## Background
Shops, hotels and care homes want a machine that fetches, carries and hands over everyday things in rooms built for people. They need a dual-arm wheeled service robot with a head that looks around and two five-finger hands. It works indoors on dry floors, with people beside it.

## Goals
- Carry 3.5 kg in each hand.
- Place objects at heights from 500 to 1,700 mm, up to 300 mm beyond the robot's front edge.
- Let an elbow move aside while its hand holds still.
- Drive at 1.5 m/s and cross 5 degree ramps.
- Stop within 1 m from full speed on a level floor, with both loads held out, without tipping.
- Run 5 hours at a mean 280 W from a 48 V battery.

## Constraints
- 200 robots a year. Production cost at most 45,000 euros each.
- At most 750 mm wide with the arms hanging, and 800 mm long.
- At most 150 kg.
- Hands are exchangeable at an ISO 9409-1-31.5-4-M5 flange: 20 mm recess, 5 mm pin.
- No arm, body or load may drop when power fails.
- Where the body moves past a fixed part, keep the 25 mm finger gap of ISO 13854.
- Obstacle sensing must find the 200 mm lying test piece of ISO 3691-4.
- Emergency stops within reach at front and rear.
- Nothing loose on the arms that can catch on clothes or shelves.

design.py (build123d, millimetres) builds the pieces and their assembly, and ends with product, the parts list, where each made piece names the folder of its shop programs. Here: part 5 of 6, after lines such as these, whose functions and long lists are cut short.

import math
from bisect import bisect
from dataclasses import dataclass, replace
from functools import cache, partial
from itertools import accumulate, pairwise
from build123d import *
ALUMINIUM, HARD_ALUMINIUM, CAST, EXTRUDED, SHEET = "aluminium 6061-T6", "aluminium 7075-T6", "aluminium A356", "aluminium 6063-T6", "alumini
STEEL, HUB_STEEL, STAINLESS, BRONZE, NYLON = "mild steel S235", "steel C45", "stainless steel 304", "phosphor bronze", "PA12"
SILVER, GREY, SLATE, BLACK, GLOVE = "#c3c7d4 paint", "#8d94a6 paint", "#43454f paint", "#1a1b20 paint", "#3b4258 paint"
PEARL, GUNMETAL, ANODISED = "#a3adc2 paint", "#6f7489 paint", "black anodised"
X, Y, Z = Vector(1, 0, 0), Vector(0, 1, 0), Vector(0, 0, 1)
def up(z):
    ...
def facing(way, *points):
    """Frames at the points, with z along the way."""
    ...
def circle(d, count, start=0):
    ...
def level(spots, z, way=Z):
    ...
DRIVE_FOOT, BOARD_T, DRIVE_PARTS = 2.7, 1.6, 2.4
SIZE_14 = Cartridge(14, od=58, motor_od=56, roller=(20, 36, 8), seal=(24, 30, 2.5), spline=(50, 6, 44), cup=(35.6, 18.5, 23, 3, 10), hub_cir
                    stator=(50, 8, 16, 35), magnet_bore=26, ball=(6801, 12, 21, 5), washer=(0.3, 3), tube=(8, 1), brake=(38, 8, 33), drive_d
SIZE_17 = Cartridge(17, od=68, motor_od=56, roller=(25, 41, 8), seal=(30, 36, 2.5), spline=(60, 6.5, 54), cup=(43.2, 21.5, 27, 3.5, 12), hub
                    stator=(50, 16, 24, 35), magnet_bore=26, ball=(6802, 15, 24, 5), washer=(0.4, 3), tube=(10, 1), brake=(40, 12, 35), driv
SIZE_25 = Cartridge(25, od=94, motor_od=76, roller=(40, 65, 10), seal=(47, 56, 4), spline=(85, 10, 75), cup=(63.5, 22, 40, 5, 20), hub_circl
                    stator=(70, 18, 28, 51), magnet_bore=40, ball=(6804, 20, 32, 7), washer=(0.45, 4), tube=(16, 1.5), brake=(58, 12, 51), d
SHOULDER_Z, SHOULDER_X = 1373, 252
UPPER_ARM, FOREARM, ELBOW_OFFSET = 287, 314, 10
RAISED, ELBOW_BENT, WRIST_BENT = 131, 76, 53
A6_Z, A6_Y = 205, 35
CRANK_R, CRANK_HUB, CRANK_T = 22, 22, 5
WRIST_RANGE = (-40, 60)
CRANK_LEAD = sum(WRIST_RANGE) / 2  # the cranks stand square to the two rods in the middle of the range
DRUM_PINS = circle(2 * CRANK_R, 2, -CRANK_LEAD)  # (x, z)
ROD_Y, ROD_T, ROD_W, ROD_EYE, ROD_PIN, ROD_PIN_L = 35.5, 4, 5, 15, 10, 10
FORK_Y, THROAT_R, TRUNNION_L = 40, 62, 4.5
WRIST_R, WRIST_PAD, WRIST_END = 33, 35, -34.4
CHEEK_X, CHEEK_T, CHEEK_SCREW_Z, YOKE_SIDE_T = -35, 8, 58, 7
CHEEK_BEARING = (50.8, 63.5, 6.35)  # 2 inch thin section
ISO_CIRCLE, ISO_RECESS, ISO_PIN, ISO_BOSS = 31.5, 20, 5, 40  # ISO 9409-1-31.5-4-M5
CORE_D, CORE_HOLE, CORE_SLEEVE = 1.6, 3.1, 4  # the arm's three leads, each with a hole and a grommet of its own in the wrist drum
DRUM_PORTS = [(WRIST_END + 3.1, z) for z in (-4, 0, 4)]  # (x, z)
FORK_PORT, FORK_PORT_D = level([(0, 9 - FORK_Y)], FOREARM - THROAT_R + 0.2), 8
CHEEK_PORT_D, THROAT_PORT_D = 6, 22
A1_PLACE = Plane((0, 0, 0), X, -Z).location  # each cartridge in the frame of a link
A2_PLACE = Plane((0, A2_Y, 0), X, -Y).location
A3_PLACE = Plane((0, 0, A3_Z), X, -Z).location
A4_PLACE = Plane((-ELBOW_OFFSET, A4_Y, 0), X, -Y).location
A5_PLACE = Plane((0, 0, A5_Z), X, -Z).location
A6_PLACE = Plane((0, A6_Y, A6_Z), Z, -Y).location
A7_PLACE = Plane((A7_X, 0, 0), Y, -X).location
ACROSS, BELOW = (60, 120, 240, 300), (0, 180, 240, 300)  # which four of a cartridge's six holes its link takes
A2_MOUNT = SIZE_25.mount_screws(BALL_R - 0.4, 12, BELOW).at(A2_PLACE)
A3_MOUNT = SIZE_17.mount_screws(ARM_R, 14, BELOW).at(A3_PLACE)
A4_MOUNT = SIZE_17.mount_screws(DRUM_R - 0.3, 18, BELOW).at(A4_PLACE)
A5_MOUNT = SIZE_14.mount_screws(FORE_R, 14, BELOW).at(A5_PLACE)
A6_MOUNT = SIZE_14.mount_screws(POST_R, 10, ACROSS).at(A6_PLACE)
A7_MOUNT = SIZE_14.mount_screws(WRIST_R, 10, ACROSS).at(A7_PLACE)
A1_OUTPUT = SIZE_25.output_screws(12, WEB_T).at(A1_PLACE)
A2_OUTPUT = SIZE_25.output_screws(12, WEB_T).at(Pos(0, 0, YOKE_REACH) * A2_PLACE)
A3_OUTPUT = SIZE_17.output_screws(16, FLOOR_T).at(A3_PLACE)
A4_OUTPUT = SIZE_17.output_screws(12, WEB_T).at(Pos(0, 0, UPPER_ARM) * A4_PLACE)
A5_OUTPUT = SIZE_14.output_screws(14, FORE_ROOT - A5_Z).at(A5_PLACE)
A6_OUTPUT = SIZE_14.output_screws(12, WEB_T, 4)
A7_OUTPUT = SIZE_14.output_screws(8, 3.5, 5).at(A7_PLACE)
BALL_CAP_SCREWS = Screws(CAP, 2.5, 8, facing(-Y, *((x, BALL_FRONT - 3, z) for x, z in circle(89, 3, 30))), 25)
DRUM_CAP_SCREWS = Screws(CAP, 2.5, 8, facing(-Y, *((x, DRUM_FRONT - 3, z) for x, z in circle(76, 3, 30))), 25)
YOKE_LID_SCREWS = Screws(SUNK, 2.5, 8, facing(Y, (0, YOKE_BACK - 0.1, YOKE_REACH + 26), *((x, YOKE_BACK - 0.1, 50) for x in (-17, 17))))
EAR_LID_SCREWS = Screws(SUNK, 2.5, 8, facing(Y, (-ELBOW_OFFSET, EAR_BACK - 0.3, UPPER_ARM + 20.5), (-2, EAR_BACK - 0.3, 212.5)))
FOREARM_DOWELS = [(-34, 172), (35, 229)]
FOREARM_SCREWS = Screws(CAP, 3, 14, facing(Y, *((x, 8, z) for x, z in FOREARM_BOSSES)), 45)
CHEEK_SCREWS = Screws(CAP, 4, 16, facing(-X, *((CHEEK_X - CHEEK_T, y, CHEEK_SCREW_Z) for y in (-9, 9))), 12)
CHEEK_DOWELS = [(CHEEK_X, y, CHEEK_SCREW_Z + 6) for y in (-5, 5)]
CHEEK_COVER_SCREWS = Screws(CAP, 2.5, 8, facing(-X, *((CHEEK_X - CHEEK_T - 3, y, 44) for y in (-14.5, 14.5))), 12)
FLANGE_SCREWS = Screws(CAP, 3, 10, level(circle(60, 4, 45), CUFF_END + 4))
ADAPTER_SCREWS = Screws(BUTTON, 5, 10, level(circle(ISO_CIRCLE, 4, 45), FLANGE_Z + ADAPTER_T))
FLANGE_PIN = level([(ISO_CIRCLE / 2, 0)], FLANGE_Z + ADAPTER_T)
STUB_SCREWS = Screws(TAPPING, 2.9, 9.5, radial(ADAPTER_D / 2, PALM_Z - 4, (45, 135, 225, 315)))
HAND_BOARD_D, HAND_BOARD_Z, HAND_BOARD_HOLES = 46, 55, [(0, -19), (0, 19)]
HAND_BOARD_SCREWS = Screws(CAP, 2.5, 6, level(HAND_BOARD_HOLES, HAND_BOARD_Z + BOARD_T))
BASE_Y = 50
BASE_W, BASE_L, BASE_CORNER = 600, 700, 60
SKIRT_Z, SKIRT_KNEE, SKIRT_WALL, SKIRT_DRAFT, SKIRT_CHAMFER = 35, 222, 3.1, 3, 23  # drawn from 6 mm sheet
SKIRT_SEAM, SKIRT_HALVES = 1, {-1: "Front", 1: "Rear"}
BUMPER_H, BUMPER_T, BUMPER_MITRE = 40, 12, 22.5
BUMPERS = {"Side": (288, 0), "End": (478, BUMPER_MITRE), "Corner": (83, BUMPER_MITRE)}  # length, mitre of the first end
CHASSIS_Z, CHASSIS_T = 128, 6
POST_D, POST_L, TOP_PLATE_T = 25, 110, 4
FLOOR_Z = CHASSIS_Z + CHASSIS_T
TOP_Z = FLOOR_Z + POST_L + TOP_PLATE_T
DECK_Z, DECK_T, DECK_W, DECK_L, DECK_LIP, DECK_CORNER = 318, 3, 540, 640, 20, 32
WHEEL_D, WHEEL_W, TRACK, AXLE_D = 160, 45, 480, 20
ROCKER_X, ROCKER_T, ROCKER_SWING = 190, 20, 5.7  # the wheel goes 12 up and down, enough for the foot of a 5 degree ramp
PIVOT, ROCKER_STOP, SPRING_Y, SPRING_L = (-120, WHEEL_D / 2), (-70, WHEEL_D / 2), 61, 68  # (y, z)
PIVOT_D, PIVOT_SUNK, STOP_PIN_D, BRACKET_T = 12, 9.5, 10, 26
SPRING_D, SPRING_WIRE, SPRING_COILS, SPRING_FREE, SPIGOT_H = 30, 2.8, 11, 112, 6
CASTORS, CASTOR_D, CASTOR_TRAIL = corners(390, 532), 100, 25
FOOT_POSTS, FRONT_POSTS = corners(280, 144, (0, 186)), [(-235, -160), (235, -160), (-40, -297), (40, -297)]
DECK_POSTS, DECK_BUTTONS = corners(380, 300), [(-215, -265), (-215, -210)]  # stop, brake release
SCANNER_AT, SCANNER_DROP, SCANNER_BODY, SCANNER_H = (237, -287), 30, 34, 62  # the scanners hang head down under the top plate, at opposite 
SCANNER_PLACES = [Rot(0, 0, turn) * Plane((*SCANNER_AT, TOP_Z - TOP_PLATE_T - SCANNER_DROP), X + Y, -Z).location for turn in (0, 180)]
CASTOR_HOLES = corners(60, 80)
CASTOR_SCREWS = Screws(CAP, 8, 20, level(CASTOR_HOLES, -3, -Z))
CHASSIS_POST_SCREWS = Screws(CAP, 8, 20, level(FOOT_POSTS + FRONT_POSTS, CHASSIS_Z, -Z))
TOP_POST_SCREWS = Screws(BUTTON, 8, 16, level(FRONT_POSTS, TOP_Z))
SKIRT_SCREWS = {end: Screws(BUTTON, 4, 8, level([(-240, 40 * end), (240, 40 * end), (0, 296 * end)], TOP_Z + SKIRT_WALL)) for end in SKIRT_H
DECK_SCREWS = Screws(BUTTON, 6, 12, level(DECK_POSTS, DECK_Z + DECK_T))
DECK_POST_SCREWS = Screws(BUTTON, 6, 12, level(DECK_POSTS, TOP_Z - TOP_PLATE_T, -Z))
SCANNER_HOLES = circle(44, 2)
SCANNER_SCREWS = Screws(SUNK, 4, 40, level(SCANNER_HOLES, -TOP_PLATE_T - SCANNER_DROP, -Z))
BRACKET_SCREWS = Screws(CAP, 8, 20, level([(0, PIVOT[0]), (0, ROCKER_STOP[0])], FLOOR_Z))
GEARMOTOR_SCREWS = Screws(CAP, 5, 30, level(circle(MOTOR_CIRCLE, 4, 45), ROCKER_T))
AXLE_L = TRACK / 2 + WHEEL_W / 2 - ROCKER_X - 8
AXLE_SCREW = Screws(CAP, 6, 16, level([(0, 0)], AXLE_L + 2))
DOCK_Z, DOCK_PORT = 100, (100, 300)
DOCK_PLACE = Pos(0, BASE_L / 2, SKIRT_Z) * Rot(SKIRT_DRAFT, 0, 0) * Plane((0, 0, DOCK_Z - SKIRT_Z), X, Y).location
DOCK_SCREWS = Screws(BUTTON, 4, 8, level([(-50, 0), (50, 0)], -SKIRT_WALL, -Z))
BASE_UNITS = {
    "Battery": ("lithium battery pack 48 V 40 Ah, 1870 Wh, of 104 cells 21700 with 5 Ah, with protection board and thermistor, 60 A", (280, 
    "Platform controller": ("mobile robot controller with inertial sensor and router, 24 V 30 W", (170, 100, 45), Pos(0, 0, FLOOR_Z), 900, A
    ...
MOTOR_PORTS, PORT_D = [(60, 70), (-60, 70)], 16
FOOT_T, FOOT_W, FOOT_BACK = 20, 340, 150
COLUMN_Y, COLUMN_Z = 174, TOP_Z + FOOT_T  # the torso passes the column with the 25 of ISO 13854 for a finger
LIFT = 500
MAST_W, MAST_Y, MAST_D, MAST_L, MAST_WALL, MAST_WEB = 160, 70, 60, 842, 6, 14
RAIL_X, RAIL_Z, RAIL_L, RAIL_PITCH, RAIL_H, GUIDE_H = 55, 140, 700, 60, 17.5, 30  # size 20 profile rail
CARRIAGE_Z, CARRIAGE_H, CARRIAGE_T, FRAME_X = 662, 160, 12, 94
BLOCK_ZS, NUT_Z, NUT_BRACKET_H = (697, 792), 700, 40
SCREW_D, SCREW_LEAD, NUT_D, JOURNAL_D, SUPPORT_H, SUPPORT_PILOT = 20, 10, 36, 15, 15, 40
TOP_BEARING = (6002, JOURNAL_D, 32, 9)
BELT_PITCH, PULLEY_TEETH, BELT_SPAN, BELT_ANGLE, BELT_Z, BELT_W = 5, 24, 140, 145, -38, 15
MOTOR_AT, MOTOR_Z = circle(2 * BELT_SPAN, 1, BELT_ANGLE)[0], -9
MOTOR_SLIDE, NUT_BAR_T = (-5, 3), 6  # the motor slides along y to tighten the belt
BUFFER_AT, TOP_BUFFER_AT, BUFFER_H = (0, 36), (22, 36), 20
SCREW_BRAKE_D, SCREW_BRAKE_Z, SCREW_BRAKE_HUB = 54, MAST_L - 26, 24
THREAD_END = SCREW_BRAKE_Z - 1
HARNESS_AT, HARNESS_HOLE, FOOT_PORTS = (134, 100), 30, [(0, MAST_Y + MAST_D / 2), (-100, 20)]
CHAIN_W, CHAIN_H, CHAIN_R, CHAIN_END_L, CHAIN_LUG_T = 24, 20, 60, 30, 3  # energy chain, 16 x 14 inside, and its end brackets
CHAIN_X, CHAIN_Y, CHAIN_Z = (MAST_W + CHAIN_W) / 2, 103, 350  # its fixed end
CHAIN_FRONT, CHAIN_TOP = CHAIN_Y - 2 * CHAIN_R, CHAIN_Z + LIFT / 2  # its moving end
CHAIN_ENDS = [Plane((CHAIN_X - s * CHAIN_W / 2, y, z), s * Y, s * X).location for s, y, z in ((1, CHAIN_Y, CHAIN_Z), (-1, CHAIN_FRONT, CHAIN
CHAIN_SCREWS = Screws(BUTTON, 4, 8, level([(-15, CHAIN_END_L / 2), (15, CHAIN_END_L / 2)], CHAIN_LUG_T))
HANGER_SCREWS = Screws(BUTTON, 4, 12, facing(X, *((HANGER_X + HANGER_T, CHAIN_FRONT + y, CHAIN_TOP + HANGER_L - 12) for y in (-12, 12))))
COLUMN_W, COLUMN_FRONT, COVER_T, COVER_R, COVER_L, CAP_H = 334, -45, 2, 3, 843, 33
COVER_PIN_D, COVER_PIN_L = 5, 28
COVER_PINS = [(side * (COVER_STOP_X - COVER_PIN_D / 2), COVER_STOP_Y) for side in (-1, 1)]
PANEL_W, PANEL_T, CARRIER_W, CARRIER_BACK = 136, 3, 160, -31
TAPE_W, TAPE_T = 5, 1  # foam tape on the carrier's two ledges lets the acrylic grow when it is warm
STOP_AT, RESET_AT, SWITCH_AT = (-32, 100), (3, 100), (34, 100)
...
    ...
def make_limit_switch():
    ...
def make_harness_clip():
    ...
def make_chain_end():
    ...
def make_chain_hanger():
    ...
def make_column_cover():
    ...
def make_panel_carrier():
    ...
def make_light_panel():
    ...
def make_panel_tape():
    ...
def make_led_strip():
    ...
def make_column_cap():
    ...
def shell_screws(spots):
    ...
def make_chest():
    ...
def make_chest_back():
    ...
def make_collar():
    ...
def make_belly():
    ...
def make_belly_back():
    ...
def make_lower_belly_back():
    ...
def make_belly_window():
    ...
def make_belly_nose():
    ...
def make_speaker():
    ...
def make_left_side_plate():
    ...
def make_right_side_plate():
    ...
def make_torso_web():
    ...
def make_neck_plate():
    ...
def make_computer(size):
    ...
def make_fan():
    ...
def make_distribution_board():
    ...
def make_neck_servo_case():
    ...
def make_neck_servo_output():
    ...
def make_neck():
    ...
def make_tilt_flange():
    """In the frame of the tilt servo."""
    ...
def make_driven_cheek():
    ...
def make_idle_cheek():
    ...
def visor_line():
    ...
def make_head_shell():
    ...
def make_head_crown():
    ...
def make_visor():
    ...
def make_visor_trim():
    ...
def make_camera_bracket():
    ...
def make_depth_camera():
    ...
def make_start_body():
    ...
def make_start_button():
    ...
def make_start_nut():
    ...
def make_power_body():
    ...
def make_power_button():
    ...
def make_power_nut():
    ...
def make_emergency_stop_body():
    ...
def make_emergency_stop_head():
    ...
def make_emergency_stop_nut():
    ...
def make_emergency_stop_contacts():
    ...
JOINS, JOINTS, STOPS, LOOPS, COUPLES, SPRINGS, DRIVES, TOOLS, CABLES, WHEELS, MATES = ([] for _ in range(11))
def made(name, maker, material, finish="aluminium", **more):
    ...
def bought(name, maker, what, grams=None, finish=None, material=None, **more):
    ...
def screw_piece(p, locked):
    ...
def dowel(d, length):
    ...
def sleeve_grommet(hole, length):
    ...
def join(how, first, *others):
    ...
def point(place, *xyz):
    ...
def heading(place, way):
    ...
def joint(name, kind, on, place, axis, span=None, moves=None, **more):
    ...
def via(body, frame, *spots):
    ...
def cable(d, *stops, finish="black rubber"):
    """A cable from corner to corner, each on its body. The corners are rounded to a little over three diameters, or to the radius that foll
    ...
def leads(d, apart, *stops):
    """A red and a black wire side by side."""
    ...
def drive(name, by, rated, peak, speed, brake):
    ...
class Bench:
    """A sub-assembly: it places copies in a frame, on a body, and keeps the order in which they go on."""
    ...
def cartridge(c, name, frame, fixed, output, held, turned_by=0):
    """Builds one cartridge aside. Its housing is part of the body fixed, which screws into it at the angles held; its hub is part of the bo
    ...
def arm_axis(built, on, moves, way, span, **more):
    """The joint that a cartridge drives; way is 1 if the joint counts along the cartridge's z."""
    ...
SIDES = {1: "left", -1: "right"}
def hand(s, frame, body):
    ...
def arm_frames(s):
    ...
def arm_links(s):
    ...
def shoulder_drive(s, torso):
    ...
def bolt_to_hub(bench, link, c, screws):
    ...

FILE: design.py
def arm(s, robot):
    side, left = SIDES[s], s > 0
    frames, (yoke, shoulder, upper, elbow, fore, wrist, palm) = arm_frames(s), arm_links(s)
    shift = Pos(0 if left else 2 * ELBOW_OFFSET, 0, 0)  # the right elbow lies on the other side of the arm's line
    flip = Rot(0, 0, 0 if left else 180)  # the right wrist is the left one turned over

    bench = Bench("", frames[0], yoke, robot.steps)
    casting = bench.put(made("Shoulder yoke", make_shoulder_yoke, CAST, SILVER), Z, 40)
    bolt_to_hub(bench, casting, SIZE_25, A1_OUTPUT)
    group = Bench(f"{side} shoulder", frames[1], shoulder)
    group.put(made("Shoulder housing", make_shoulder_housing, CAST, SILVER))
    a2, a3 = cartridge(SIZE_25, f"{side} A2", frames[1] * A2_PLACE, shoulder, yoke, BELOW, s * (90 - RAISED)), cartridge(SIZE_17, f"{side} A3", frames[1] * A3_PLACE, shoulder, upper, BELOW)
    group.mount(a2, Y, 130)
    group.screw(A2_MOUNT)
    group.mount(a3, Z, 110)
    group.screw(A3_MOUNT)
    group.put(made("Shoulder cap", make_shoulder_cap, NYLON, SILVER), -Y, 30)
    group.screw(BALL_CAP_SCREWS, locked=False)
    bench.mount(group, -Y, 180)
    bolt_to_hub(bench, casting, SIZE_25, A2_OUTPUT)
    bench.put(made("Yoke lid", make_yoke_lid, NYLON, SILVER), Y, 15)
    bench.screw(YOKE_LID_SCREWS, locked=False)

    bench = Bench("", frames[1], upper, robot.steps)
    casting = bench.put(made(f"{side.title()} upper arm", make_left_upper_arm if left else make_right_upper_arm, CAST, SILVER), Z, 30)
    bolt_to_hub(bench, casting, SIZE_17, A3_OUTPUT)
    group = Bench(f"{side} elbow", frames[2], elbow)
    group.put(made(f"{side.title()} elbow housing", make_left_elbow_housing if left else make_right_elbow_housing, CAST, SILVER))
    a4, a5 = cartridge(SIZE_17, f"{side} A4", frames[2] * shift * A4_PLACE, elbow, upper, BELOW, -s * ELBOW_BENT), cartridge(SIZE_14, f"{side} A5", frames[2] * A5_PLACE, elbow, fore, BELOW)
    group.mount(a4, Y, 110)
    group.screw(A4_MOUNT.at(shift))
    group.mount(a5, Z, 100)
    group.screw(A5_MOUNT)
    centre = Pos(-s * ELBOW_OFFSET, 0, 0)
    group.put(made("Elbow cap", make_elbow_cap, NYLON, SILVER), -Y, 30, centre)
    group.screw(DRUM_CAP_SCREWS.at(centre), locked=False)
    bench.mount(group, -Y, 100)
    bolt_to_hub(bench, casting, SIZE_17, A4_OUTPUT.at(shift))
    bench.put(made(f"{side.title()} ear lid", make_left_ear_lid if left else make_right_ear_lid, NYLON, SILVER), Y, 15)
    bench.screw(EAR_LID_SCREWS if left else mirror_image(EAR_LID_SCREWS), locked=False)

    bench = Bench("", frames[2], fore, robot.steps)
    front = bench.put(made("Forearm", make_forearm, CAST, SILVER), Z, 30)
    bolt_to_hub(bench, front, SIZE_14, A5_OUTPUT)
    bench.grommets(front, FORK_PORT_D, 3.5, FORK_PORT)
    join("press", front, *bench.put_all(dowel(3, 10), Y, 20, facing(Y, *((x, -5, z) for x, z in FOREARM_DOWELS))))
    crank = f"{side} wrist crank"
    a6 = cartridge(SIZE_14, f"{side} A6", frames[2] * A6_PLACE, fore, crank, ACROSS, s * (WRIST_BENT - CRANK_LEAD))
    bench.mount(a6, Y, 100)
    bench.screw(A6_MOUNT)
    bench.bearing(SIZE_14.ball, wrist, fore, Y, 90, facing(-Y, (0, -FORK_Y, FOREARM))[0])

    drum = Bench(f"{side} wrist", frames[3] * flip, wrist)
    housing = drum.put(made("Wrist drum", make_wrist_drum, CAST, GUNMETAL))
    join("press", housing, *drum.put_all(sleeve_grommet(CORE_HOLE, CORE_SLEEVE), -s * Y, 15, drum_seats(DRUM_PORTS, -s, WRIST_R - CORE_SLEEVE - 0.4)))
    a7 = cartridge(SIZE_14, f"{side} A7", drum.frame * A7_PLACE, wrist, palm, ACROSS)
    drum.mount(a7, X, 100)
    drum.screw(A7_MOUNT)
    roller = bought("Crank pin", partial(make_pin, ROD_PIN, ROD_PIN_L, 0.3), f"hardened cylindrical roller DIN 5402, {ROD_PIN} x {ROD_PIN_L}", 6.1, "ground steel", "bearing steel")
    join("press", housing, *drum.put_all(roller, s * Y, 20, drum_seats(DRUM_PINS, s, SIZE_14.od / 2 + 0.4)))
    cuff = drum.on(palm)
    casting = cuff.put(made("Hand yoke", make_hand_yoke, CAST, SILVER), X, 90)
    cuff.screw(A7_OUTPUT)
    join("press", casting, *cuff.put_all(dowel(3, 10), -X, 20, [seat * up(-5) for seat in facing(-X, *CHEEK_DOWELS)]))
    thin = "thin section bearing {} x {} x {}, radial".format(*CHEEK_BEARING)
    rings = drum.unit([(bought("Cheek bearing inner ring", partial(make_inner_ring, *CHEEK_BEARING), thin, 16, "ground steel", "bearing steel"), wrist),
                       (bought("Cheek bearing outer ring", partial(make_outer_ring, *CHEEK_BEARING), thin, 23, "ground steel", "bearing steel"), palm)], -X, 25, facing(-X, (CHEEK_X, 0, 0))[0])
    join("glue", housing, rings[0])  # retaining compound; the outer ring floats in the cheek
    cheek = cuff.put(made("Yoke cheek", make_yoke_cheek, ALUMINIUM, SILVER), -X, 25)
    cuff.screw(CHEEK_SCREWS)
    cuff.grommets(cheek, CHEEK_PORT_D, 19, facing(-X, (CHEEK_X - CHEEK_T, 0, CHEEK_SCREW_Z)))
    cuff.put(made("Cheek cover", make_cheek_cover, NYLON, SILVER), -X, 20)
    cuff.screw(CHEEK_COVER_SCREWS, locked=False)
    cuff.put(made("Hand board", make_hand_board, "FR4", "green"), Z, 40, up(HAND_BOARD_Z))
    cuff.screw(HAND_BOARD_SCREWS)
    flange = cuff.put(made("Tool flange", make_tool_flange, ALUMINIUM), Z, 15)
    cuff.screw(FLANGE_SCREWS)
    bench.mount(drum, Y, 100)

    pins = circle(2 * CRANK_R, 2, s * (WRIST_BENT - CRANK_LEAD))
    rods = [Bench("", frames[2] * Plane((x, ROD_Y, A6_Z + z), Z, Y).location, f"{side} wrist rod {k}", robot.steps) for k, (x, z) in enumerate(pins, 1)]
    for rod in rods:  # one pulls while the other pushes, so the trunnions take none of their force; the eyes are greased
        rod.put(made("Wrist rod", make_wrist_rod, BRONZE, "bronze"), Z, 20)
    arm_end = Bench("", a6.hub_frame, crank, robot.steps)
    join("press", arm_end.put(made("Wrist crank", make_wrist_crank, HARD_ALUMINIUM), -Z, 20), *arm_end.put_all(roller, -Z, 20, level(circle(2 * CRANK_R, 2, 90), A6_Y - FORK_Y - CRANK_T)))
    arm_end.screw(A6_OUTPUT)
    bench.bearing(SIZE_14.ball, wrist, fore, Y, 20, facing(Y, (0, FORK_Y, FOREARM))[0])
    bench.put(made("Forearm back", make_forearm_back, CAST, SILVER), Y, 60)
    bench.screw(FOREARM_SCREWS)

    cuff = Bench("", drum.frame, palm, robot.steps)
    join("press", flange, cuff.put(dowel(ISO_PIN, 10), Z, 20, FLANGE_PIN[0] * up(-10)))
    cuff.put(made("Hand adapter", make_hand_adapter, ALUMINIUM), Z, 15)
    cuff.screw(ADAPTER_SCREWS, clear=20)
    cuff.mount(hand(s, frames[3], palm), Z, 20)
    cuff.screw(STUB_SCREWS)

    arm_axis(a2, yoke, shoulder, s, (-15 - RAISED, 195 - RAISED))
    arm_axis(a3, shoulder, upper, s, (-135, 135))
    arm_axis(a4, upper, elbow, s, (-15 - ELBOW_BENT, 135 - ELBOW_BENT))
    arm_axis(a5, elbow, fore, s, (-105, 105))
    arm_axis(a6, fore, crank, s, [end - WRIST_BENT for end in WRIST_RANGE])
    joint(f"{side} wrist yaw", "hinge", fore, frames[3], -s * Y, moves=wrist)
    for rod in rods:
        joint(rod.body, "hinge", crank, rod.frame * up(ROD_T / 2), Z)
        LOOPS.append({"between": [rod.body, wrist], "at": point(rod.frame, FOREARM - A6_Z, 0, ROD_T / 2), "axis": Y})
    arm_axis(a7, wrist, palm, -s, (-90, 90), after={f"{side} A6": -WRIST_BENT})  # a cross wrist has its whole pitch only while it is straight
    TOOLS.append({"on": f"{side.title()} palm-1", "at": point(frames[3], 0, -19, 143), "payload_kg": 3.5})
    MATES.append([flange, f"PCD {ISO_CIRCLE}"])


# ------------------------------------------------------------------ assembly of base, column, torso and head

BASE, COLUMN, TORSO = Pos(0, BASE_Y, 0), Pos(0, COLUMN_Y, COLUMN_Z), up(SHOULDER_Z)
HEAD = TORSO * up(TILT_Z)
PLAIN_BUTTON = make_power_body, make_power_button, make_power_nut


def cased_unit(bench, name, what, size, place, grams, finish):
    bench.put(bought(name, partial(make_computer if name == "Application computer" else make_unit, size), what, grams, finish, "aluminium"), heading(place, Z), size[2] + 60, place)
    bench.screw(unit_screws(size).at(place))


def panel_button(bench, name, what, makers, grams, finishes, material, thread, travel, place, panel):
    """Body, head and nut of a button; the nut is drawn for a panel of 2."""
    (d, pitch, length, nut_h), way = thread, heading(place, Z)
    threads = [{"male": True, "d": d, "pitch": pitch, "from": [0, 0, 0], "to": [0, 0, -length]}], [], [{"male": False, "d": d, "pitch": pitch, "from": [0, 0, -2], "to": [0, 0, -2 - nut_h]}]
    body, top, nut = (bought(f"{name} {title}", maker, what, mass, finish, material, threads=listed) for title, maker, mass, finish, listed in zip(("body", "head", "nut"), makers, grams, finishes, threads))
    bench.unit([(body, None), (top, joint(name.lower(), "slide", bench.body, bench.frame * place * up(2), -Z, (0, travel)))], way, 60, place)
    bench.put(nut, -way, 60, place * up(2 - panel))


def push_button(bench, name, kind, makers, place, panel):
    panel_button(bench, name, f"panel push button 19 mm, {kind}", makers, (21.6, 3.6, 4.2), ("stainless steel", "stainless steel", "nickel"), STAINLESS, BUTTON_THREAD, START_TRAVEL, place, panel)


def stop_button(bench, name, place, panel):
    what = "emergency stop button 22 mm, 40 mm head, twist release, 2 NC"
    panel_button(bench, name, what, (make_emergency_stop_body, make_emergency_stop_head, make_emergency_stop_nut), (14, 14, 4), ("black plastic", "red plastic", "grey plastic"), "PA6",
                 (EMERGENCY_STOP_D, 1.5, 13, EMERGENCY_STOP_NUT_H), EMERGENCY_STOP_TRAVEL, place, panel)
    bench.put(bought(f"{name} contacts", make_emergency_stop_contacts, what, 28, "grey plastic", "PA6"), -Z, 50, place)


def drive_wheel(s, base):
    side = SIDES[s]
    rocker, wheel, out = f"{side} rocker", f"{side} wheel", s * X
    place = Pos(s * (ROCKER_X - 0.3 - BRACKET_T / 2), 0, 0)
    bracket = base.put(made(f"{side.title()} rocker bracket", partial(make_rocker_bracket, s), ALUMINIUM), -Z, 20, place)
    base.screw(BRACKET_SCREWS.at(place))
    pin = base.put(dowel(STOP_PIN_D, 40), out, 150, facing(out, (s * (ROCKER_X - 22), *ROCKER_STOP))[0])
    join("press", bracket, pin)
    group = Bench(f"{side} drive unit", BASE, rocker)
    arm_piece = group.put(made("Rocker", make_rocker, ALUMINIUM), place=Pos(s * (ROCKER_X + ROCKER_T / 2), 0, 0))
    pivot = facing(out, (s * ROCKER_X, *PIVOT))[0]
    join("press", arm_piece, group.put(bought("Rocker bush", partial(make_ring, PIVOT_D, PIVOT_D + 4, ROCKER_T), "sintered bronze bush 12 x 16 x 20", 12, "bronze", "sintered bronze"), out, 30, pivot))  # sold 0.04 over, drawn as fitted
    face = facing(out, (s * ROCKER_X, 0, WHEEL_D / 2))[0]
    what = "servo gear motor 48 V 400 W, 17 N m at 200 rpm behind its planetary gearbox, with encoder and holding brake"
    motor = group.unit([(bought("Wheel gear motor", make_wheel_gearmotor, what, 2700, ANODISED, "aluminium", threads=GEARMOTOR_SCREWS.threads(ROCKER_T)), rocker),
                        (bought("Wheel gear motor shaft", make_wheel_axle, what, 400, "steel", "steel", threads=AXLE_SCREW.threads(2.5)), wheel)], -out, 80, face)
    group.screw(GEARMOTOR_SCREWS.at(face))
    axle, what = group.on(wheel, face), "polyurethane drive wheel 160 x 45, keyed bore 20"
    _, tyre = axle.unit([(bought("Wheel centre", make_wheel_centre, what, 720, "aluminium", "aluminium"), wheel), (bought("Tyre", make_tyre, what, 320, "black rubber", "polyurethane"), wheel)],
                        Z, 60, up(TRACK / 2 - WHEEL_W / 2 - ROCKER_X))
    axle.put(bought("Axle washer", partial(make_ring, 6.4, 30, 2), "large washer 6.4 x 30 x 2", 10, "zinc steel", "steel"), Z, 20, up(AXLE_L))
    axle.screw(AXLE_SCREW)
    above, below = (p if s > 0 else mirror_image(p) for p in spigot_screws())
    top, seat = (p.seats[0] * up(-SPIGOT_H) for p in (above, below))
    for bench, foot, way, screws in ((group, seat, Z, below), (base, top, -Z, above)):
        bench.put(made("Spring spigot", make_spring_spigot, ALUMINIUM), way, 15, foot)
        bench.screw(screws)
    base.mount(group, out, BASE_W / 2)
    base.put(bought("Pivot screw, thread lock", make_pivot_screw, "shoulder screw 12 x 30, M10, ISO 7379, 12.9", 52, "black steel", "steel", threads=[{"male": True, "d": 10, "pitch": 1.5, "from": [0, 0, 0], "to": [0, 0, -16]}]),
             out, 130, pivot * up(-0.3 - PIVOT_SUNK))
    spring = base.copy(made("Rocker spring", make_rocker_spring, "spring steel", "black steel"), seat)
    base.step([spring], Y, 60)  # it is squeezed to pass the spigots
    SPRINGS.append({"copy": spring, "from": ["base", (BASE * top).position], "to": [rocker, (BASE * seat).position]})
    joint(rocker, "hinge", "base", BASE * pivot * up(ROCKER_T / 2), s * Z, (-ROCKER_SWING, ROCKER_SWING))
    STOPS.extend({"joint": rocker, "at": at, "between": [arm_piece, pin]} for at in (-ROCKER_SWING, ROCKER_SWING))
    joint(wheel, "hinge", rocker, BASE * face, s * Z)
    drive(wheel, motor, 17, 50, 1100, True)
    WHEELS.append([wheel, tyre])


def castor(k, base, place):
    what, fork, wheel = "robot swivel castor with sealed races, 128 high, holes 80 x 60, polyurethane wheel 100, offset 25, 150 kg", f"castor {k} swivel", f"castor {k} wheel"
    axle = place * Pos(0, CASTOR_TRAIL, CASTOR_D / 2 - CHASSIS_Z) * Rot(0, 90, 0)
    parts = [base.copy(bought("Castor plate", make_castor_plate, what, 295, "zinc steel", "steel"), place), base.copy(bought("Castor fork", make_castor_fork, what, 304, "zinc steel", "steel"), place, fork),
             base.copy(bought("Castor wheel", make_castor_wheel, what, 198, "grey plastic", "polyurethane"), axle, wheel)]
    base.step(parts, -Z, 140)
    for side, seats in ((-1, CASTOR_SCREWS.seats[:2]), (1, CASTOR_SCREWS.seats[2:])):  # they come in beside the fork
        base.step([base.copy(screw_piece(CASTOR_SCREWS, False), place * seat) for seat in seats], path=[-Z * (CASTOR_SCREWS.length + 2), X * side * 30, -Z * 90])
    base.on(place=place).put_all(bought("Lock nut M8", partial(make_lock_nut, 8, 13, 6.8), "ISO7040 M8"), Z, 20, level(CASTOR_HOLES, CHASSIS_T))
    joint(fork, "hinge", "base", BASE * place * up(-11), Z)
    joint(wheel, "hinge", fork, BASE * axle, Z)
    WHEELS.append([wheel, parts[2]])


def mobile_base(robot):
    base = robot.on(place=BASE)
    chassis = base.put(made("Chassis", make_chassis, STEEL, BLACK))
    base.grommets(chassis, PORT_D, CHASSIS_T, level([*MOTOR_PORTS, DOCK_PORT], FLOOR_Z))
    base.put_all(made("Chassis post", make_chassis_post, ALUMINIUM), Z, 20, level(FOOT_POSTS + FRONT_POSTS, FLOOR_Z))
    base.screw(CHASSIS_POST_SCREWS)
    for s in SIDES:
        drive_wheel(s, base)
    for k, spot in enumerate(CASTORS):
        castor(k + 1, base, Pos(*spot, CHASSIS_Z))
    for name, unit in BASE_UNITS.items():
        if name != "Battery":
            cased_unit(base, name, *unit)
    top = Bench("top plate", BASE)
    plate = top.put(made("Top plate", make_top_plate, STEEL, BLACK))
    top.grommets(plate, PORT_D, TOP_PLATE_T, level(top_plate_ports(), TOP_Z - TOP_PLATE_T, -Z))
    top.put_all(made("Deck post", make_deck_post, ALUMINIUM, ANODISED), Z, 20, level(DECK_POSTS, TOP_Z))
    top.screw(DECK_POST_SCREWS)
    spacer = bought("Scanner spacer", partial(make_ring, 4.3, 12, SCANNER_DROP), f"aluminium spacer 4.3 x 12 x {SCANNER_DROP}", 8, "aluminium", "aluminium")
    top.put_all(spacer, -Z, 20, [place * seat for place in SCANNER_PLACES for seat in level(SCANNER_HOLES, -SCANNER_DROP)])
    scanner = bought("Laser scanner", make_laser_scanner, "safety laser scanner 270 degrees, 24 V 4 W, with two safe outputs and Ethernet", 200, "black plastic", "aluminium",
                     threads=SCANNER_SCREWS.threads(TOP_PLATE_T + SCANNER_DROP))
    top.put_all(scanner, -Z, 80, SCANNER_PLACES)
    top.screw(SCANNER_SCREWS.at(*SCANNER_PLACES))
    base.mount(top, Z, 30)
    base.screw(TOP_POST_SCREWS)


def base_covers(robot):
    """Battery, skirt and deck go on last, and come off with the rest of the robot left whole."""
    base = robot.on(place=BASE)
    cased_unit(base, "Battery", *BASE_UNITS["Battery"])
    for end, title in SKIRT_HALVES.items():
        shell = Bench(f"{title.lower()} skirt", BASE)
        skirt = shell.put(made(f"{title} skirt", partial(make_skirt, end), "ABS", SILVER))
        plan = [Vector(end * x, end * y, SKIRT_Z) for x, y in both([(BASE_W / 2, 0), *octagon()[2:4]])]
        for k, (a, b, strip) in enumerate(zip(plan, plan[1:], ("Side", "Corner", "End", "Corner", "Side"))):
            side = shell.on(place=Plane((a + b) / 2, b - a, Z).location * Rot(-SKIRT_DRAFT, 0, 0) * up(BUMPER_H / 2) * Rot(0, 180 * (k == 4), 0))
            join("glue", skirt, side.put(made(f"{strip} bumper", partial(make_bumper, *BUMPERS[strip]), "rubber EPDM", "black rubber"), -Y, 30))
        if end > 0:
            shell.put(bought("Charging contacts", make_charging_contacts, "charging contact block, two poles, 60 V 20 A", 90, "brass", "brass", threads=DOCK_SCREWS.threads(SKIRT_WALL)), Y, 30, DOCK_PLACE)
            shell.screw(DOCK_SCREWS.at(DOCK_PLACE), locked=False)
        base.mount(shell, path=[Z * 80, Y * end * (BASE_L / 2 + 30)])
        base.screw(SKIRT_SCREWS[end], locked=False)
    deck, (stop, release) = Bench("deck", BASE), level(DECK_BUTTONS, DECK_Z + DECK_T)
    deck.put(made("Deck", make_deck, STEEL, BLACK))
    stop_button(deck, "Front emergency stop", stop, DECK_T)
    push_button(deck, "Brake release button", "momentary, flush, 5 A", PLAIN_BUTTON, release, DECK_T)
    base.mount(deck, -Y, 650)
    base.screw(DECK_SCREWS, locked=False)


def chain_end(bench, place):
    what = f"end bracket with strain relief, of energy chain 16 x 14 inside, radius {CHAIN_R}, {LIFT / 2 + math.pi * CHAIN_R:.0f} long"
    bench.put(bought("Energy chain end", make_chain_end, what, 14, "black plastic", "PA6-GF30"), heading(place, Z), 30, place)
    bench.screw(CHAIN_SCREWS.at(place), locked=False)

def lift_column(robot):
    bench, mast = Bench("column", COLUMN), Bench("mast", COLUMN)
    mast.grommets(mast.put(made("Mast", make_mast, EXTRUDED, ANODISED)), LEAD_PORT_D, MAST_WALL, [*LIMIT_PORTS, BRAKE_PORT])
    guide = "profile rail and carriage 20, standard, 700 long, 17.8 kN"
    mast.put_all(bought("Lift rail", make_lift_rail, guide, 1550, "ground steel", "bearing steel"), -Y, 20, RAIL_PLACES)
    mast.screw(RAIL_SCREWS.at(*RAIL_PLACES))
    mast.put_all(bought("Limit switch", make_limit_switch, "inductive proximity switch 24 V, 4 mm on all metals", 25, "black plastic", "PBT"), -Y, 40, LIMIT_PLACES)
    mast.screw(LIMIT_SCREWS.at(*LIMIT_PLACES))
    mast.put(bought("Clip spacer", partial(make_ring, 4.3, 10, CLIP_SPACER), f"aluminium spacer 4.3 x 10 x {CLIP_SPACER}", 8, "aluminium", "aluminium"), X, 20, CLIP_PLACE * CLIP_SCREWS.seats[0] * up(-3 - CLIP_SPACER))
    mast.put(bought("Harness clip", make_harness_clip, f"moulded cable clamp {HARNESS_D}, one screw", 3, "black plastic", "PA6"), X, 20, CLIP_PLACE)
    mast.screw(CLIP_SCREWS.at(CLIP_PLACE))
    chain_end(mast, CHAIN_ENDS[0])
    slider = bought("Rail block", make_rail_block, guide, 300, "ground steel", "bearing steel", threads=BLOCK_SCREWS.threads(BLOCK_GRIP))
    for row in (BLOCK_PLACES[::2], BLOCK_PLACES[1::2]):
        mast.on("torso").put_all(slider, Z, 200, row)
    slide = Bench("carriage", COLUMN, "torso")
    carriage = slide.put(made("Lift carriage plate", make_carriage, ALUMINIUM, ANODISED))
    slide.put(made("Nut bracket", make_nut_bracket, ALUMINIUM), -Y, 20)
    slide.screw(NUT_BRACKET_SCREWS)
    mast.mount(slide, -Y, 30)
    mast.on("torso").screw(BLOCK_SCREWS.at(*BLOCK_PLACES))

    screw_set = f"ball screw and nut {SCREW_D} x {SCREW_LEAD}, thread {THREAD_END - SUPPORT_H} long, C7"

    def thread(male, low, high):
        return [{"male": male, "d": SCREW_D, "pitch": SCREW_LEAD, "from": [0, 0, low], "to": [0, 0, high]}]

    screw, nut = mast.unit([(bought("Ball screw", make_ball_screw, screw_set, 1950, "bright steel", "bearing steel", threads=thread(True, SUPPORT_H, THREAD_END)), "lift screw"),
                            (bought("Ball nut", make_ball_nut, screw_set, 340, "grey steel", "bearing steel", threads=thread(False, NUT_Z - 10, NUT_Z + 41)), "torso")], -Z, MAST_L + 30)
    mast.on("torso").screw(NUT_SCREWS)
    buffer = bought("Lift buffer", make_lift_buffer, "rubber buffer 20 x 20 with one stud M6 x 10", 14, "black rubber", "rubber", threads=[{"male": True, "d": 6, "pitch": 1, "from": [0, 0, 0], "to": [0, 0, -10]}])
    head = Bench("head plate", COLUMN)
    plate = head.put(made("Mast head plate", make_head_plate, ALUMINIUM))
    top = head.put(buffer, -Z, 20, facing(-Z, (*TOP_BUFFER_AT, MAST_L))[0])
    join("press", plate, head.bearing(TOP_BEARING, "lift screw", "base", -Z, 40, up(MAST_L + 1))[1])
    brake = "spring-applied brake 2 N m, 24 V, keyed hub 15, with incremental encoder"  # holds the screw itself against the load's 0.7 N m, should the belt fail
    head.unit([(bought("Screw brake", make_screw_brake, brake, 290, "black steel", "steel"), "base"), (bought("Screw brake disc", make_screw_brake_disc, brake, 60, "steel", "steel"), "lift screw")], -Z, 40)
    head.screw(SCREW_BRAKE_SCREWS)
    mast.mount(head, Z, 50)
    mast.screw(HEAD_PLATE_SCREWS)

    foot = bench.put(made("Foot plate", make_foot_plate, ALUMINIUM, ANODISED))
    join("press", foot, *bench.put_all(dowel(COVER_PIN_D, COVER_PIN_L), Z, 30, level(COVER_PINS, -COVER_PIN_L / 2)))
    bench.grommets(foot, HARNESS_HOLE, FOOT_T, level([HARNESS_AT], 0))
    support = "ball screw support unit FK15 with a pair of angular contact bearings and lock nut"
    _, rings = bench.unit([(bought("Screw support housing", make_support_housing, support, 300, "black steel", "steel"), "base"),
                           (bought("Screw support bearing rings", make_support_rings, support, 90, "ground steel", "bearing steel"), "lift screw")], Z, 40)
    bench.screw(SUPPORT_SCREWS)
    bench.put(made("Buffer post", make_buffer_post, ALUMINIUM), Z, 30, Pos(*BUFFER_AT, 0))
    bench.screw(BUFFER_POST_SCREW)
    bottom = bench.put(buffer, Z, 20, Pos(*BUFFER_AT, CARRIAGE_Z - LIFT - BUFFER_H))
    face, servo = Pos(*MOTOR_AT, MOTOR_Z), "servo motor 48 V 400 W, 1.27 N m, 3000 rpm, with brake 1.3 N m and multiturn absolute encoder"
    motor = bench.unit([(bought("Lift motor", make_lift_motor, servo, 1300, ANODISED, "aluminium"), "base"),
                        (bought("Lift motor rotor", make_lift_motor_rotor, servo, 400, "steel", "steel"), "lift motor")], Z, 60, face)
    bench.on(place=Pos(*MOTOR_AT, 0)).put_all(made("Nut bar", make_nut_bar, STEEL, "blackened steel"), -Z, 20, level(circle(MOTOR_PITCH, 2), -FOOT_T - NUT_BAR_T))
    bench.screw(MOTOR_SCREWS.at(face))
    bench.mount(mast, Z, 240)
    bench.screw(MAST_SCREWS)
    join("press", screw, rings)  # a push fit that the unit's lock nut draws against the screw's shoulder
    stage, pulleys = Bench("belt stage", COLUMN), []
    wheels = (("lift screw", 12, 4, up(BELT_Z)), ("lift motor", 14, 5, Pos(*MOTOR_AT, BELT_Z) * Rot(180, 0, 0)))
    for body, bore, key, place in wheels:
        tapped = [{"male": False, "d": 5, "pitch": 0.8, "from": [0, bore / 2, -14], "to": [0, 13.5, -14]}]
        piece = bought(f"Timing pulley bore {bore}", partial(make_pulley, bore, key), f"flanged timing pulley {PULLEY_TEETH}-5M-{BELT_W}, finish-bored {bore} with keyway and one set screw", 58, "aluminium", "aluminium", threads=tapped)
        pulleys.append(stage.copy(piece, place, body))
    stage.step(pulleys)
    belt = stage.copy(bought("Lift belt", make_lift_belt, "timing belt HTD 5M, 15 wide, endless, 400 long, 80 teeth", 21, "black rubber", "rubber", flexible=True), up(BELT_Z) * Rot(0, 0, BELT_ANGLE))
    stage.step([belt], in_place="wound")  # an endless belt, laid over both pulleys and tightened by sliding the motor
    bench.mount(stage, -Z, 50)
    for body, bore, _, place in wheels:
        bench.on(body).screw(pulley_screw(bore).at(place))
    joint("lift", "slide", "base", COLUMN * Pos(RAIL_X, MAST_Y - 10, NUT_Z), Z, (-LIFT, 0), "torso")
    joint("lift screw", "hinge", "base", COLUMN, Z)
    joint("lift motor", "hinge", "base", COLUMN * face, Z)
    STOPS.extend([{"joint": "lift", "at": 0, "between": [carriage, top]}, {"joint": "lift", "at": -LIFT, "between": [carriage, bottom]}])
    COUPLES.append({"follows": "lift screw", "drive": "lift", "ratio": -360 / SCREW_LEAD, "between": [screw, nut], "unit": True})
    COUPLES.append({"follows": "lift motor", "drive": "lift screw", "between": pulleys[::-1], "belt": belt})
    drive("lift", motor, 700, 2100, 200, True)

    panel = Bench("panel carrier", COLUMN)
    carrier = panel.put(made("Panel carrier", make_panel_carrier, EXTRUDED))
    panel.grommets(carrier, LEAD_PORT_D, 3, STRIP_PORTS)
    bench.mount(panel, -Y, 20)
    bench.screw(CARRIER_SCREWS, locked=False)
    strip = bought("LED strip", make_led_strip, "LED strip 24 V 8 W, 800 long, self-adhesive", 25, "white plastic", "polyimide")
    join("glue", carrier, *bench.put_all(strip, -Y, 20, [Pos(x, CARRIER_BACK - 3, STRIP_Z) for x in (-STRIP_X, STRIP_X)]))
    tape = bought("Panel tape", make_panel_tape, f"double-sided acrylic foam tape {TAPE_W} x {TAPE_T}, {COVER_L} long", 3, "white plastic", "acrylic foam")
    tapes = bench.put_all(tape, -Y, 20, [Pos(side * (PANEL_W - TAPE_W) / 2, COLUMN_FRONT + PANEL_T, 0) for side in (-1, 1)])
    join("glue", carrier, *tapes)
    join("glue", bench.put(made("Light panel", make_light_panel, "acrylic", "#e6f7f5 plastic"), -Y, 20, Plane((0, COLUMN_FRONT + PANEL_T, 0), X, -Y).location), *tapes)
    column = robot.on(place=COLUMN)
    column.mount(bench, Z, 130)
    column.screw(FOOT_SCREWS)


def column_covers(robot):
    column = robot.on(place=COLUMN)
    for place in COVER_PLACES:
        column.step([column.copy(made("Column cover", make_column_cover, SHEET, GREY, inside=BLACK), place)], path=[Z * 60, heading(place, X) * 200])
        column.screw(COVER_SCREWS.at(place), locked=False)
    cap = Bench("column cap", COLUMN)
    cap.put(made("Column cap", make_column_cap, "ABS", GREY))
    stop, reset, switch = level([STOP_AT, RESET_AT, SWITCH_AT], COVER_L + CAP_H)
    stop_button(cap, "Emergency stop", stop, SHELL_WALL)
    push_button(cap, "Reset button", "momentary, flush, 5 A", PLAIN_BUTTON, reset, SHELL_WALL)
    push_button(cap, "Power button", "latching, flush, 5 A", PLAIN_BUTTON, switch, SHELL_WALL)
    column.mount(cap, Z, 60)
    column.screw(CAP_SCREWS, locked=False)


def neck_servo(bench, name, fixed, place, way):
    what = "hollow geared servo actuator 48 V, 2 N m, with absolute encoder and CAN FD driver"
    parts = bench.unit([(bought("Neck servo case", make_neck_servo_case, what, 260, ANODISED, "aluminium", threads=SERVO_SCREWS.threads(NECK_PLATE_T)), fixed),
                        (bought("Neck servo output", make_neck_servo_output, what, 40, "black steel", "steel", threads=SERVO_HUB_SCREWS.threads(8)), name)], heading(place, Z), 70, place)
    joint(name, "hinge", fixed, bench.frame * place * up(SERVO_L), way * Z, {"head pan": (-90, 90), "head tilt": (-20, 45)}[name])
    drive(name, parts, 2, 5, 90, False)


def torso(robot):
    bench = Bench("torso", TORSO, "torso")
    bench.put(made("Torso web", make_torso_web, ALUMINIUM, ANODISED))
    for s, maker in ((1, make_left_side_plate), (-1, make_right_side_plate)):
        bench.put(made(f"{SIDES[s].title()} side plate", maker, ALUMINIUM, ANODISED), s * X, 20)
    bench.screw(both_sides(WEB_SCREWS))
    neck = Bench("neck plate", TORSO, "torso")
    neck.grommets(neck.put(made("Neck plate", make_neck_plate, ALUMINIUM)), NECK_PORT_D, NECK_PLATE_T, level(NECK_PORTS, NECK_PLATE_Z, -Z))
    neck_servo(neck, "head pan", "torso", up(TILT_Z) * PAN_PLACE, 1)
    neck.screw(SERVO_SCREWS.at(up(TILT_Z) * PAN_PLACE))
    bench.mount(neck, Z, 30)
    bench.screw(both_sides(NECK_PLATE_SCREWS))
    for name, unit in TORSO_UNITS.items():
        cased_unit(bench, name, *unit)
    bench.put_all(bought("Fan", make_fan, "fan 60 x 15, 24 V 1.5 W", 35, "black plastic", "PBT"), Y, 40, FAN_PLACES)
    bench.screw(FAN_SCREWS.at(*FAN_PLACES))
    board = bench.on(place=POWER_BOARD_PLACE)
    board.put_all(bought("Board spacer", partial(make_ring, 3.2, 6, SPACER_L), "aluminium spacer 3.2 x 6 x 5", 0.3, "aluminium", "aluminium"), Z, 20, level(POWER_BOARD_HOLES, -SPACER_L))
    board.put(made("Distribution board", make_distribution_board, "FR4", "green"), Z, 30)
    board.screw(POWER_BOARD_SCREWS)
    for s in SIDES:
        shoulder_drive(s, bench)
    body = robot.on("torso", TORSO)
    body.mount(bench, -Y, 120)
    body.screw(both_sides(TAIL_SCREWS))
    hanger, column = Bench("chain hanger", COLUMN, "torso"), robot.on("torso", COLUMN)
    hanger.put(made("Chain hanger", make_chain_hanger, STEEL, BLACK))
    chain_end(hanger, CHAIN_ENDS[1])
    column.mount(hanger, X, 100)
    column.screw(HANGER_SCREWS)


def torso_covers(robot):
    body = robot.on("torso", TORSO)
    body.step([body.copy(made("Lower belly back", make_lower_belly_back, "ABS", GUNMETAL))], path=[Y * 10, -Z * 220])
    body.step([body.copy(made("Belly back", make_belly_back, "ABS", GUNMETAL))], path=[Y * 10, Z * 10, Y * 70, Z * 50, Y * 250])
    body.put(made("Chest back", make_chest_back, "ABS", PEARL), Y, 330)
    body.screw(*map(shell_screws, (LOWER_TABS, BELLY_TABS[1], CHEST_TABS[1])), locked=False)
    front = Bench("belly", TORSO, "torso")
    belly = front.put(made("Belly", make_belly, "ABS", GUNMETAL))
    join("glue", belly, front.put(made("Belly window", make_belly_window, "acrylic", "clear"), -Y, 60))
    join("glue", belly, front.put(bought("Speaker", make_speaker, "speaker 40 mm, 8 ohm, 2 W", 18, "black plastic", "steel"), FACET.z_dir, 40, FACET.location * Pos(*SPEAKER_AT, 0)))
    front.put(made("Belly nose", make_belly_nose, "ABS", SLATE), FACET.z_dir, 90)
    front.screw(NOSE_SCREWS)
    body.mount(front, -Y, 90)
    body.screw(shell_screws(BELLY_TABS[-1]), locked=False)
    front = Bench("chest", TORSO, "torso")
    front.put(made("Chest", make_chest, "ABS", PEARL))
    push_button(front, "Start button", "momentary, flush, 5 A, lit 12 V", (make_start_body, make_start_button, make_start_nut), BUTTON_PLACE * up(0.8), 4.4)
    body.mount(front, -Y, 120)
    body.screw(shell_screws(CHEST_TABS[-1]), locked=False)
    body.put(made("Collar", make_collar, "ABS", SLATE), Z, 90)
    body.screw(COLLAR_SCREWS, locked=False)


def head(robot):
    neck = robot.on("head pan", HEAD)
    drum = neck.put(made("Neck", make_neck, NYLON, BLACK), Z, 30)
    neck.screw(SERVO_HUB_SCREWS.at(PAN_PLACE))
    join("glue", drum, neck.put(dowel(SIZE_14.ball[1], NECK_PIN_L), X, 40, facing(X, (NECK_PIN_X, 0, 0))[0]))
    neck_servo(neck, "head tilt", "head pan", TILT_PLACE, -1)
    neck.screw(SERVO_SCREWS.at(TILT_PLACE))
    neck.bearing(SIZE_14.ball, "head pan", "head tilt", X, 20, facing(X, (NECK_CHEEK_X, 0, 0))[0])
    bench = neck.on("head tilt")
    bench.put(made("Tilt flange", make_tilt_flange, ALUMINIUM, ANODISED), -X, 20, TILT_PLACE)
    bench.put(made("Driven cheek", make_driven_cheek, ALUMINIUM, ANODISED), -X, 20)
    bench.screw(TILT_SCREWS)
    bench.put(made("Idle cheek", make_idle_cheek, ALUMINIUM, ANODISED), X, 20)
    shell = Bench("head shell", HEAD, "head tilt")
    face = shell.put(made("Head shell", make_head_shell, "ABS", BLACK))
    visor = shell.put(made("Visor window", make_visor, "acrylic", "#0e0f14 plastic"), -Y, 50)
    join("glue", face, visor)
    spots = [Vector(x, y, VISOR_Z + 1) for x, y in visor_line()]
    for end, corner in (spots[:2], spots[:1:-1]):
        along = (corner - end).normalized()
        out = Z.cross(along) * math.copysign(1, end.X)
        seat = Plane(end + out * VISOR_T, along, along.cross(Z)).offset(-VISOR_T / 2)
        join("glue", visor, shell.put(made("Visor trim", make_visor_trim, "acrylic", "#c9cfe6 plastic"), out, 10, seat.location))
    bench.mount(shell, Z, 30)
    eye = Bench("camera", HEAD, "head tilt")
    eye.put(made("Camera bracket", make_camera_bracket, SHEET))
    eye.put(bought("Depth camera", make_depth_camera, "stereo depth camera 124 x 29 x 27 with microphone, USB 5 V 3 W", 135, "#4b4f63 plastic", "aluminium", threads=CAMERA_SCREWS.threads(MOUNT_T)), -Y, 40)
    eye.screw(CAMERA_SCREWS)
    bench.mount(eye, Z, 90)
    bench.screw(HEAD_SCREWS, locked=False)
    bench.put(made("Head crown", make_head_crown, "ABS", GREY), Z, 20)
    bench.screw(CROWN_SCREWS)


# ------------------------------------------------------------------ cables


def terminal(name, k, rise):
    """From a socket of a cased unit straight out to that height."""
    body, frame, units = ("base", BASE, BASE_UNITS) if name in BASE_UNITS else ("torso", TORSO, TORSO_UNITS)
    x, y, z = terminals(units[name][1])[k]
    return via(body, frame * units[name][2], (x, y, z), (x, y, rise))


def base_cables():
    def floor(rise, *spots):
        return via("base", BASE, *((x, y, FLOOR_Z + rise) for x, y in spots))

    def link(d, rise, start, end, *spots, finish="black rubber"):
        cable(d, *terminal(*start, rise), *floor(rise, *spots), *terminal(*end, rise)[::-1], finish=finish)

    def riser(d, rise, start, port, shift, *spots):
        x, y, _ = Vector(port) + shift
        cable(d, *terminal(*start, rise), *via("base", COLUMN, (x, y, FLOOR_Z + rise - COLUMN_Z), (x, y, spots[0]), *spots[1:]))

    link(7, 70, ("Battery", 0), ("Main fuse", 3), finish="red plastic")
    link(7, 58, ("Main fuse", 2), ("Contactor pair", 5), finish="red plastic")
    link(7, 56, ("Battery", 1), ("Contactor pair", 4))
    link(10, 80, ("Contactor pair", 3), ("Branch fuses", 3))
    link(7, 54, ("Main fuse", 0), ("Branch fuses", 5), finish="red plastic")
    link(8, 62, ("Branch fuses", 1), ("Wheel drive", 7))
    link(7, 56, ("Branch fuses", 2), ("Lift drive", 6))
    link(5, 48, ("Branch fuses", 4), ("Converter", 6), (125, 140), finish="red plastic")
    link(6, 92, ("Branch fuses", 7), ("Battery", 3))
    link(5, 66, ("Battery", 2), ("Converter", 5))
    link(4, 56, ("Battery", 4), ("Platform controller", 3))
    link(4, 61, ("Converter", 0), ("Safety relay", 5))
    link(4, 70, ("Converter", 1), ("Platform controller", 5))
    link(4, 82, ("Safety relay", 4), ("Contactor pair", 0))
    link(4, 54, ("Safety relay", 3), ("Platform controller", 0))
    link(3, 68, ("Wheel drive", 5), ("Safety relay", 3))
    link(5, 67, ("Platform controller", 2), ("Lift drive", 5), finish="green plastic")
    link(5, 48, ("Lift drive", 4), ("Wheel drive", 2), finish="green plastic")
    link(5, 48, ("Wheel drive", 0), ("Braking resistor", 5))
    for side, (x, y), k in zip(SIDES.values(), MOTOR_PORTS, (6, 1)):
        cable(7, *terminal("Wheel drive", k, 55), *floor(55, (x, y)), *via(f"{side} rocker", BASE, (x, y, WHEEL_D / 2), (x, 30, WHEEL_D / 2)), finish="orange plastic")
    for place, safe, data, spots in zip(SCANNER_PLACES, (2, 0), (6, 1), ([(-110, -60), (190, -60)], [(-185, 80)])):
        cable(4, *terminal("Safety relay", safe, 90), *floor(90, *spots), *via("base", BASE * place, (0, -70, 8), (0, -30, 8)))
        cable(4, *terminal("Platform controller", data, 76), *floor(76, spots[-1]), *via("base", BASE * place, (0, -70, 20), (0, -30, 20)), finish="green plastic")
    for spot, k, depth in zip(DECK_BUTTONS, (6, 7), (EMERGENCY_STOP_DEEP, POWER_DEPTH + POWER_TAB_L)):
        cable(4, *terminal("Safety relay", k, 48), *floor(48, (-200 + 5 * k, -70), spot), *via("base", BASE, (*spot, DECK_Z + DECK_T - depth)))
    cable(6, *via("base", BASE * DOCK_PLACE, (0, 0, 0), (0, 0, -30)), *via("base", BASE, (*DOCK_PORT, DOCK_Z)), *floor(77, DOCK_PORT, (120, 200)), *terminal("Branch fuses", 6, 77)[::-1])

    mast, beside, cap = *FOOT_PORTS, COVER_L + CAP_H
    riser(4, 72, ("Safety relay", 1), mast, (-4, 2), 600, (*STOP_AT, 760), (*STOP_AT, cap - EMERGENCY_STOP_DEEP))
    riser(4, 50, ("Converter", 2), mast, (4, 2), 600, (*SWITCH_AT, 760), (*SWITCH_AT, cap - POWER_DEPTH - POWER_TAB_L))
    riser(3, 66, ("Safety relay", 1), mast, (0, 4.5), 600, (*RESET_AT, 760), (*RESET_AT, cap - POWER_DEPTH - POWER_TAB_L))
    x, y, z = BRAKE_PORT.position
    riser(3, 54, ("Lift drive", 0), mast, (0, -0.5), 600, (x + 6, y + 17, z - 60), (x + 6, y + 17, z), (x, y + 4, z), (x, math.sqrt(SCREW_BRAKE_D ** 2 / 4 - x ** 2), z))
    for k, port in enumerate(LIMIT_PORTS):
        x, y, z = port.position
        riser(3, 60 + 4 * k, ("Lift drive", 3 - 2 * k), mast, (2 - 4 * k, -4), z - 120, (x, y + 20, z - 40), (x, y + 20, z), (x, y - 14, z), (9, y - 14, z))
    riser(7, 60, ("Lift drive", 2), beside, (-3, 0), 100, (beside[0] - 3, MOTOR_AT[1] - 30, 100))
    for port, shift in zip(STRIP_PORTS, ((4, -3), (4, 3))):
        x, y, z = port.position
        riser(2, 42 + shift[1], ("Converter", 3), beside, shift, z + 14, (-55, y + 10, z + 8), (x, y + 10, z), (x, y - 4.5, z), (x, y - 4.5, STRIP_Z))

    # motor power, 24 V and Ethernet rise to the energy chain, are tied in both its ends, and follow the side plate into the torso
    def loop(x, out):
        """Through the chain, so far outside its middle line."""
        r, back, front = CHAIN_R + out, CHAIN_Y + out, CHAIN_FRONT - out
        return [(*stop, r) for stop in via("base", COLUMN, (x, back, CHAIN_Z - r), (x, front, CHAIN_Z - r))]

    computer = [*via("torso", TORSO, (72, 64, -300), (72, 64, -115), (22, 64, -70), (22, 20, -70)), *upward("Application computer", 7, 58)[::-1]]
    for d, rise, start, (shift, out), end, finish in ((8, 74, ("Branch fuses", 0), (-2.7, 0), board_socket("inlet", 70)[::-1], "orange plastic"),
                                                      (5, 88, ("Converter", 4), (3.3, 2.6), board_socket("24 V", 70)[::-1], "black rubber"),
                                                      (5, 80, ("Platform controller", 7), (3.3, -2.6), computer, "green plastic")):
        x, y, crest, turn = HARNESS_AT[0] - shift, HARNESS_AT[1] + out, CHAIN_Z + 85 - shift, CHAIN_TOP + 130 - 3 * out
        rising = via("base", COLUMN, (x, y, FLOOR_Z + rise - COLUMN_Z), (x, y, crest), (CHAIN_X + shift, CHAIN_Y + out, crest))
        carried = via("torso", COLUMN, (CHAIN_X + shift, CHAIN_FRONT - out, CHAIN_TOP + CHAIN_END_L + 5), (FRAME_X - 7, CHAIN_FRONT - 3 * out, CHAIN_TOP + 70),
                      (FRAME_X - 7, CHAIN_FRONT - 3 * out, turn), (FRAME_X - 7, WEB_Y + 20 - COLUMN_Y, turn))
        cable(d, *terminal(*start, rise), *rising, *loop(CHAIN_X + shift, out), *carried, *end, finish=finish)
    # the chain's links, as one line round the three cables
    cable(CHAIN_H, *via("base", COLUMN, (CHAIN_X, CHAIN_Y, CHAIN_Z)), *loop(CHAIN_X, 0), *via("torso", COLUMN, (CHAIN_X, CHAIN_FRONT, CHAIN_TOP)), finish="#34373f plastic")


def upward(name, k, rise):
    """From a socket of a unit in the torso to above the units."""
    stops = terminal(name, k, rise)
    return stops + via("torso", TORSO, (stops[1][1].X, stops[1][1].Y, -112))


def board_socket(name, run):
    """From a socket of the distribution board straight out over its edge."""
    x, y = POWER_SOCKETS[name]
    return via("torso", TORSO * POWER_BOARD_PLACE, (x, y, BOARD_T + 5), (x, y + math.copysign(run, y), BOARD_T + 5))


def torso_cables():
    def at(*spots):
        return via("torso", TORSO, *spots)

    def forward(name, x, z, y=20):
        """From the board through the port in the web."""
        return board_socket(name, 25) + at((x, WEB_Y + 22, WEB_PORT[1] + z), (x, y, WEB_PORT[1] + z))

    cable(5, *forward("computer", 4, -9), *upward("Application computer", 6, 48)[::-1])
    cable(3, *forward("switch", 14, -10), *upward("Bus gateway", 1, 42)[::-1])
    cable(4, *terminal("Application computer", 1, 46), *terminal("Bus gateway", 5, 46)[::-1], finish="green plastic")
    for s, k in zip(SIDES, (2, 3)):
        feed = socket(SIZE_25, arm_frames(s)[0] * A1_PLACE, "torso", s, 20)
        cable(5, *forward(f"{SIDES[s]} arm", s * 31.5, 0, 0), *feed[::-1], finish="orange plastic")
        cable(3, *upward("Bus gateway", k, 46 + 4 * k), *((body, spot - Y * 4) for body, spot in feed[::-1]), finish="green plastic")
    for name, place in zip(("right fan", "left fan"), FAN_PLACES):
        leads(1.2, X, *board_socket(name, 20), *at((place.position.X / 2, WEB_Y + 30, -100)), *via("torso", TORSO * place, (0, FAN_W / 2 + 15, FAN_T / 2), (0, FAN_W / 2, FAN_T / 2)))
    cable(3, *upward("Application computer", 4, 84), *via("torso", TORSO * BUTTON_PLACE, (0, 0, -58), (0, 0, 0.8 - START_DEPTH - START_TAB_L)))
    leads(1.2, X, *terminal("Application computer", 0, 50), *at((30, -10, -325)), *via("torso", TORSO * FACET.location, (*SPEAKER_AT, -25), (*SPEAKER_AT, 0)))
    top = NECK_PLATE_Z + NECK_PLATE_T
    cable(3, *forward("neck", -12, 8, 30), *at((0, 30, 20), (40, 0, 55), (40, 0, top + 20), (SERVO_D / 2, 0, top + 20)))
    cable(2.5, *upward("Bus gateway", 4, 66), *at((25, -24, 0), (42.5, 1.5, 50), (42.5, 1.5, top + 30), (SERVO_D / 2, 1.5, top + 30)), finish="green plastic")
    cable(3, *at((SERVO_D / 2, 4, top + 12), (37, 4, top + 12), (40, 3.5, 58), (0, -2.5, 58)), *via("head pan", HEAD, (0, -2.5, -50), (0, -2.5, -SERVO_D / 2)))
    cable(3.5, *upward("Application computer", 5, 70), *at((0, 2, -20)), *via("head pan", HEAD, (0, 2, -36), (0, 52, -36)),
          *via("head tilt", HEAD, (0, 48, 5), (0, 30, 24), (0, 15, CAMERA_Z), (0, CAMERA_Y + CAMERA[1], CAMERA_Z)))


def socket(c, frame, body, side, rise):
    return via(body, frame, (side * c.socket_r, 0, c.length), (side * c.socket_r, 0, c.length + rise))


def into_tube(c, frame, fixed, output, side):
    """From a drive's socket in a half turn into the cable tube, and out through the hub."""
    rise = 4 * CORE_D
    return socket(c, frame, fixed, side, rise) + via(fixed, frame, (0, 0, c.length + rise)) + via(output, frame, (0, 0, 3))
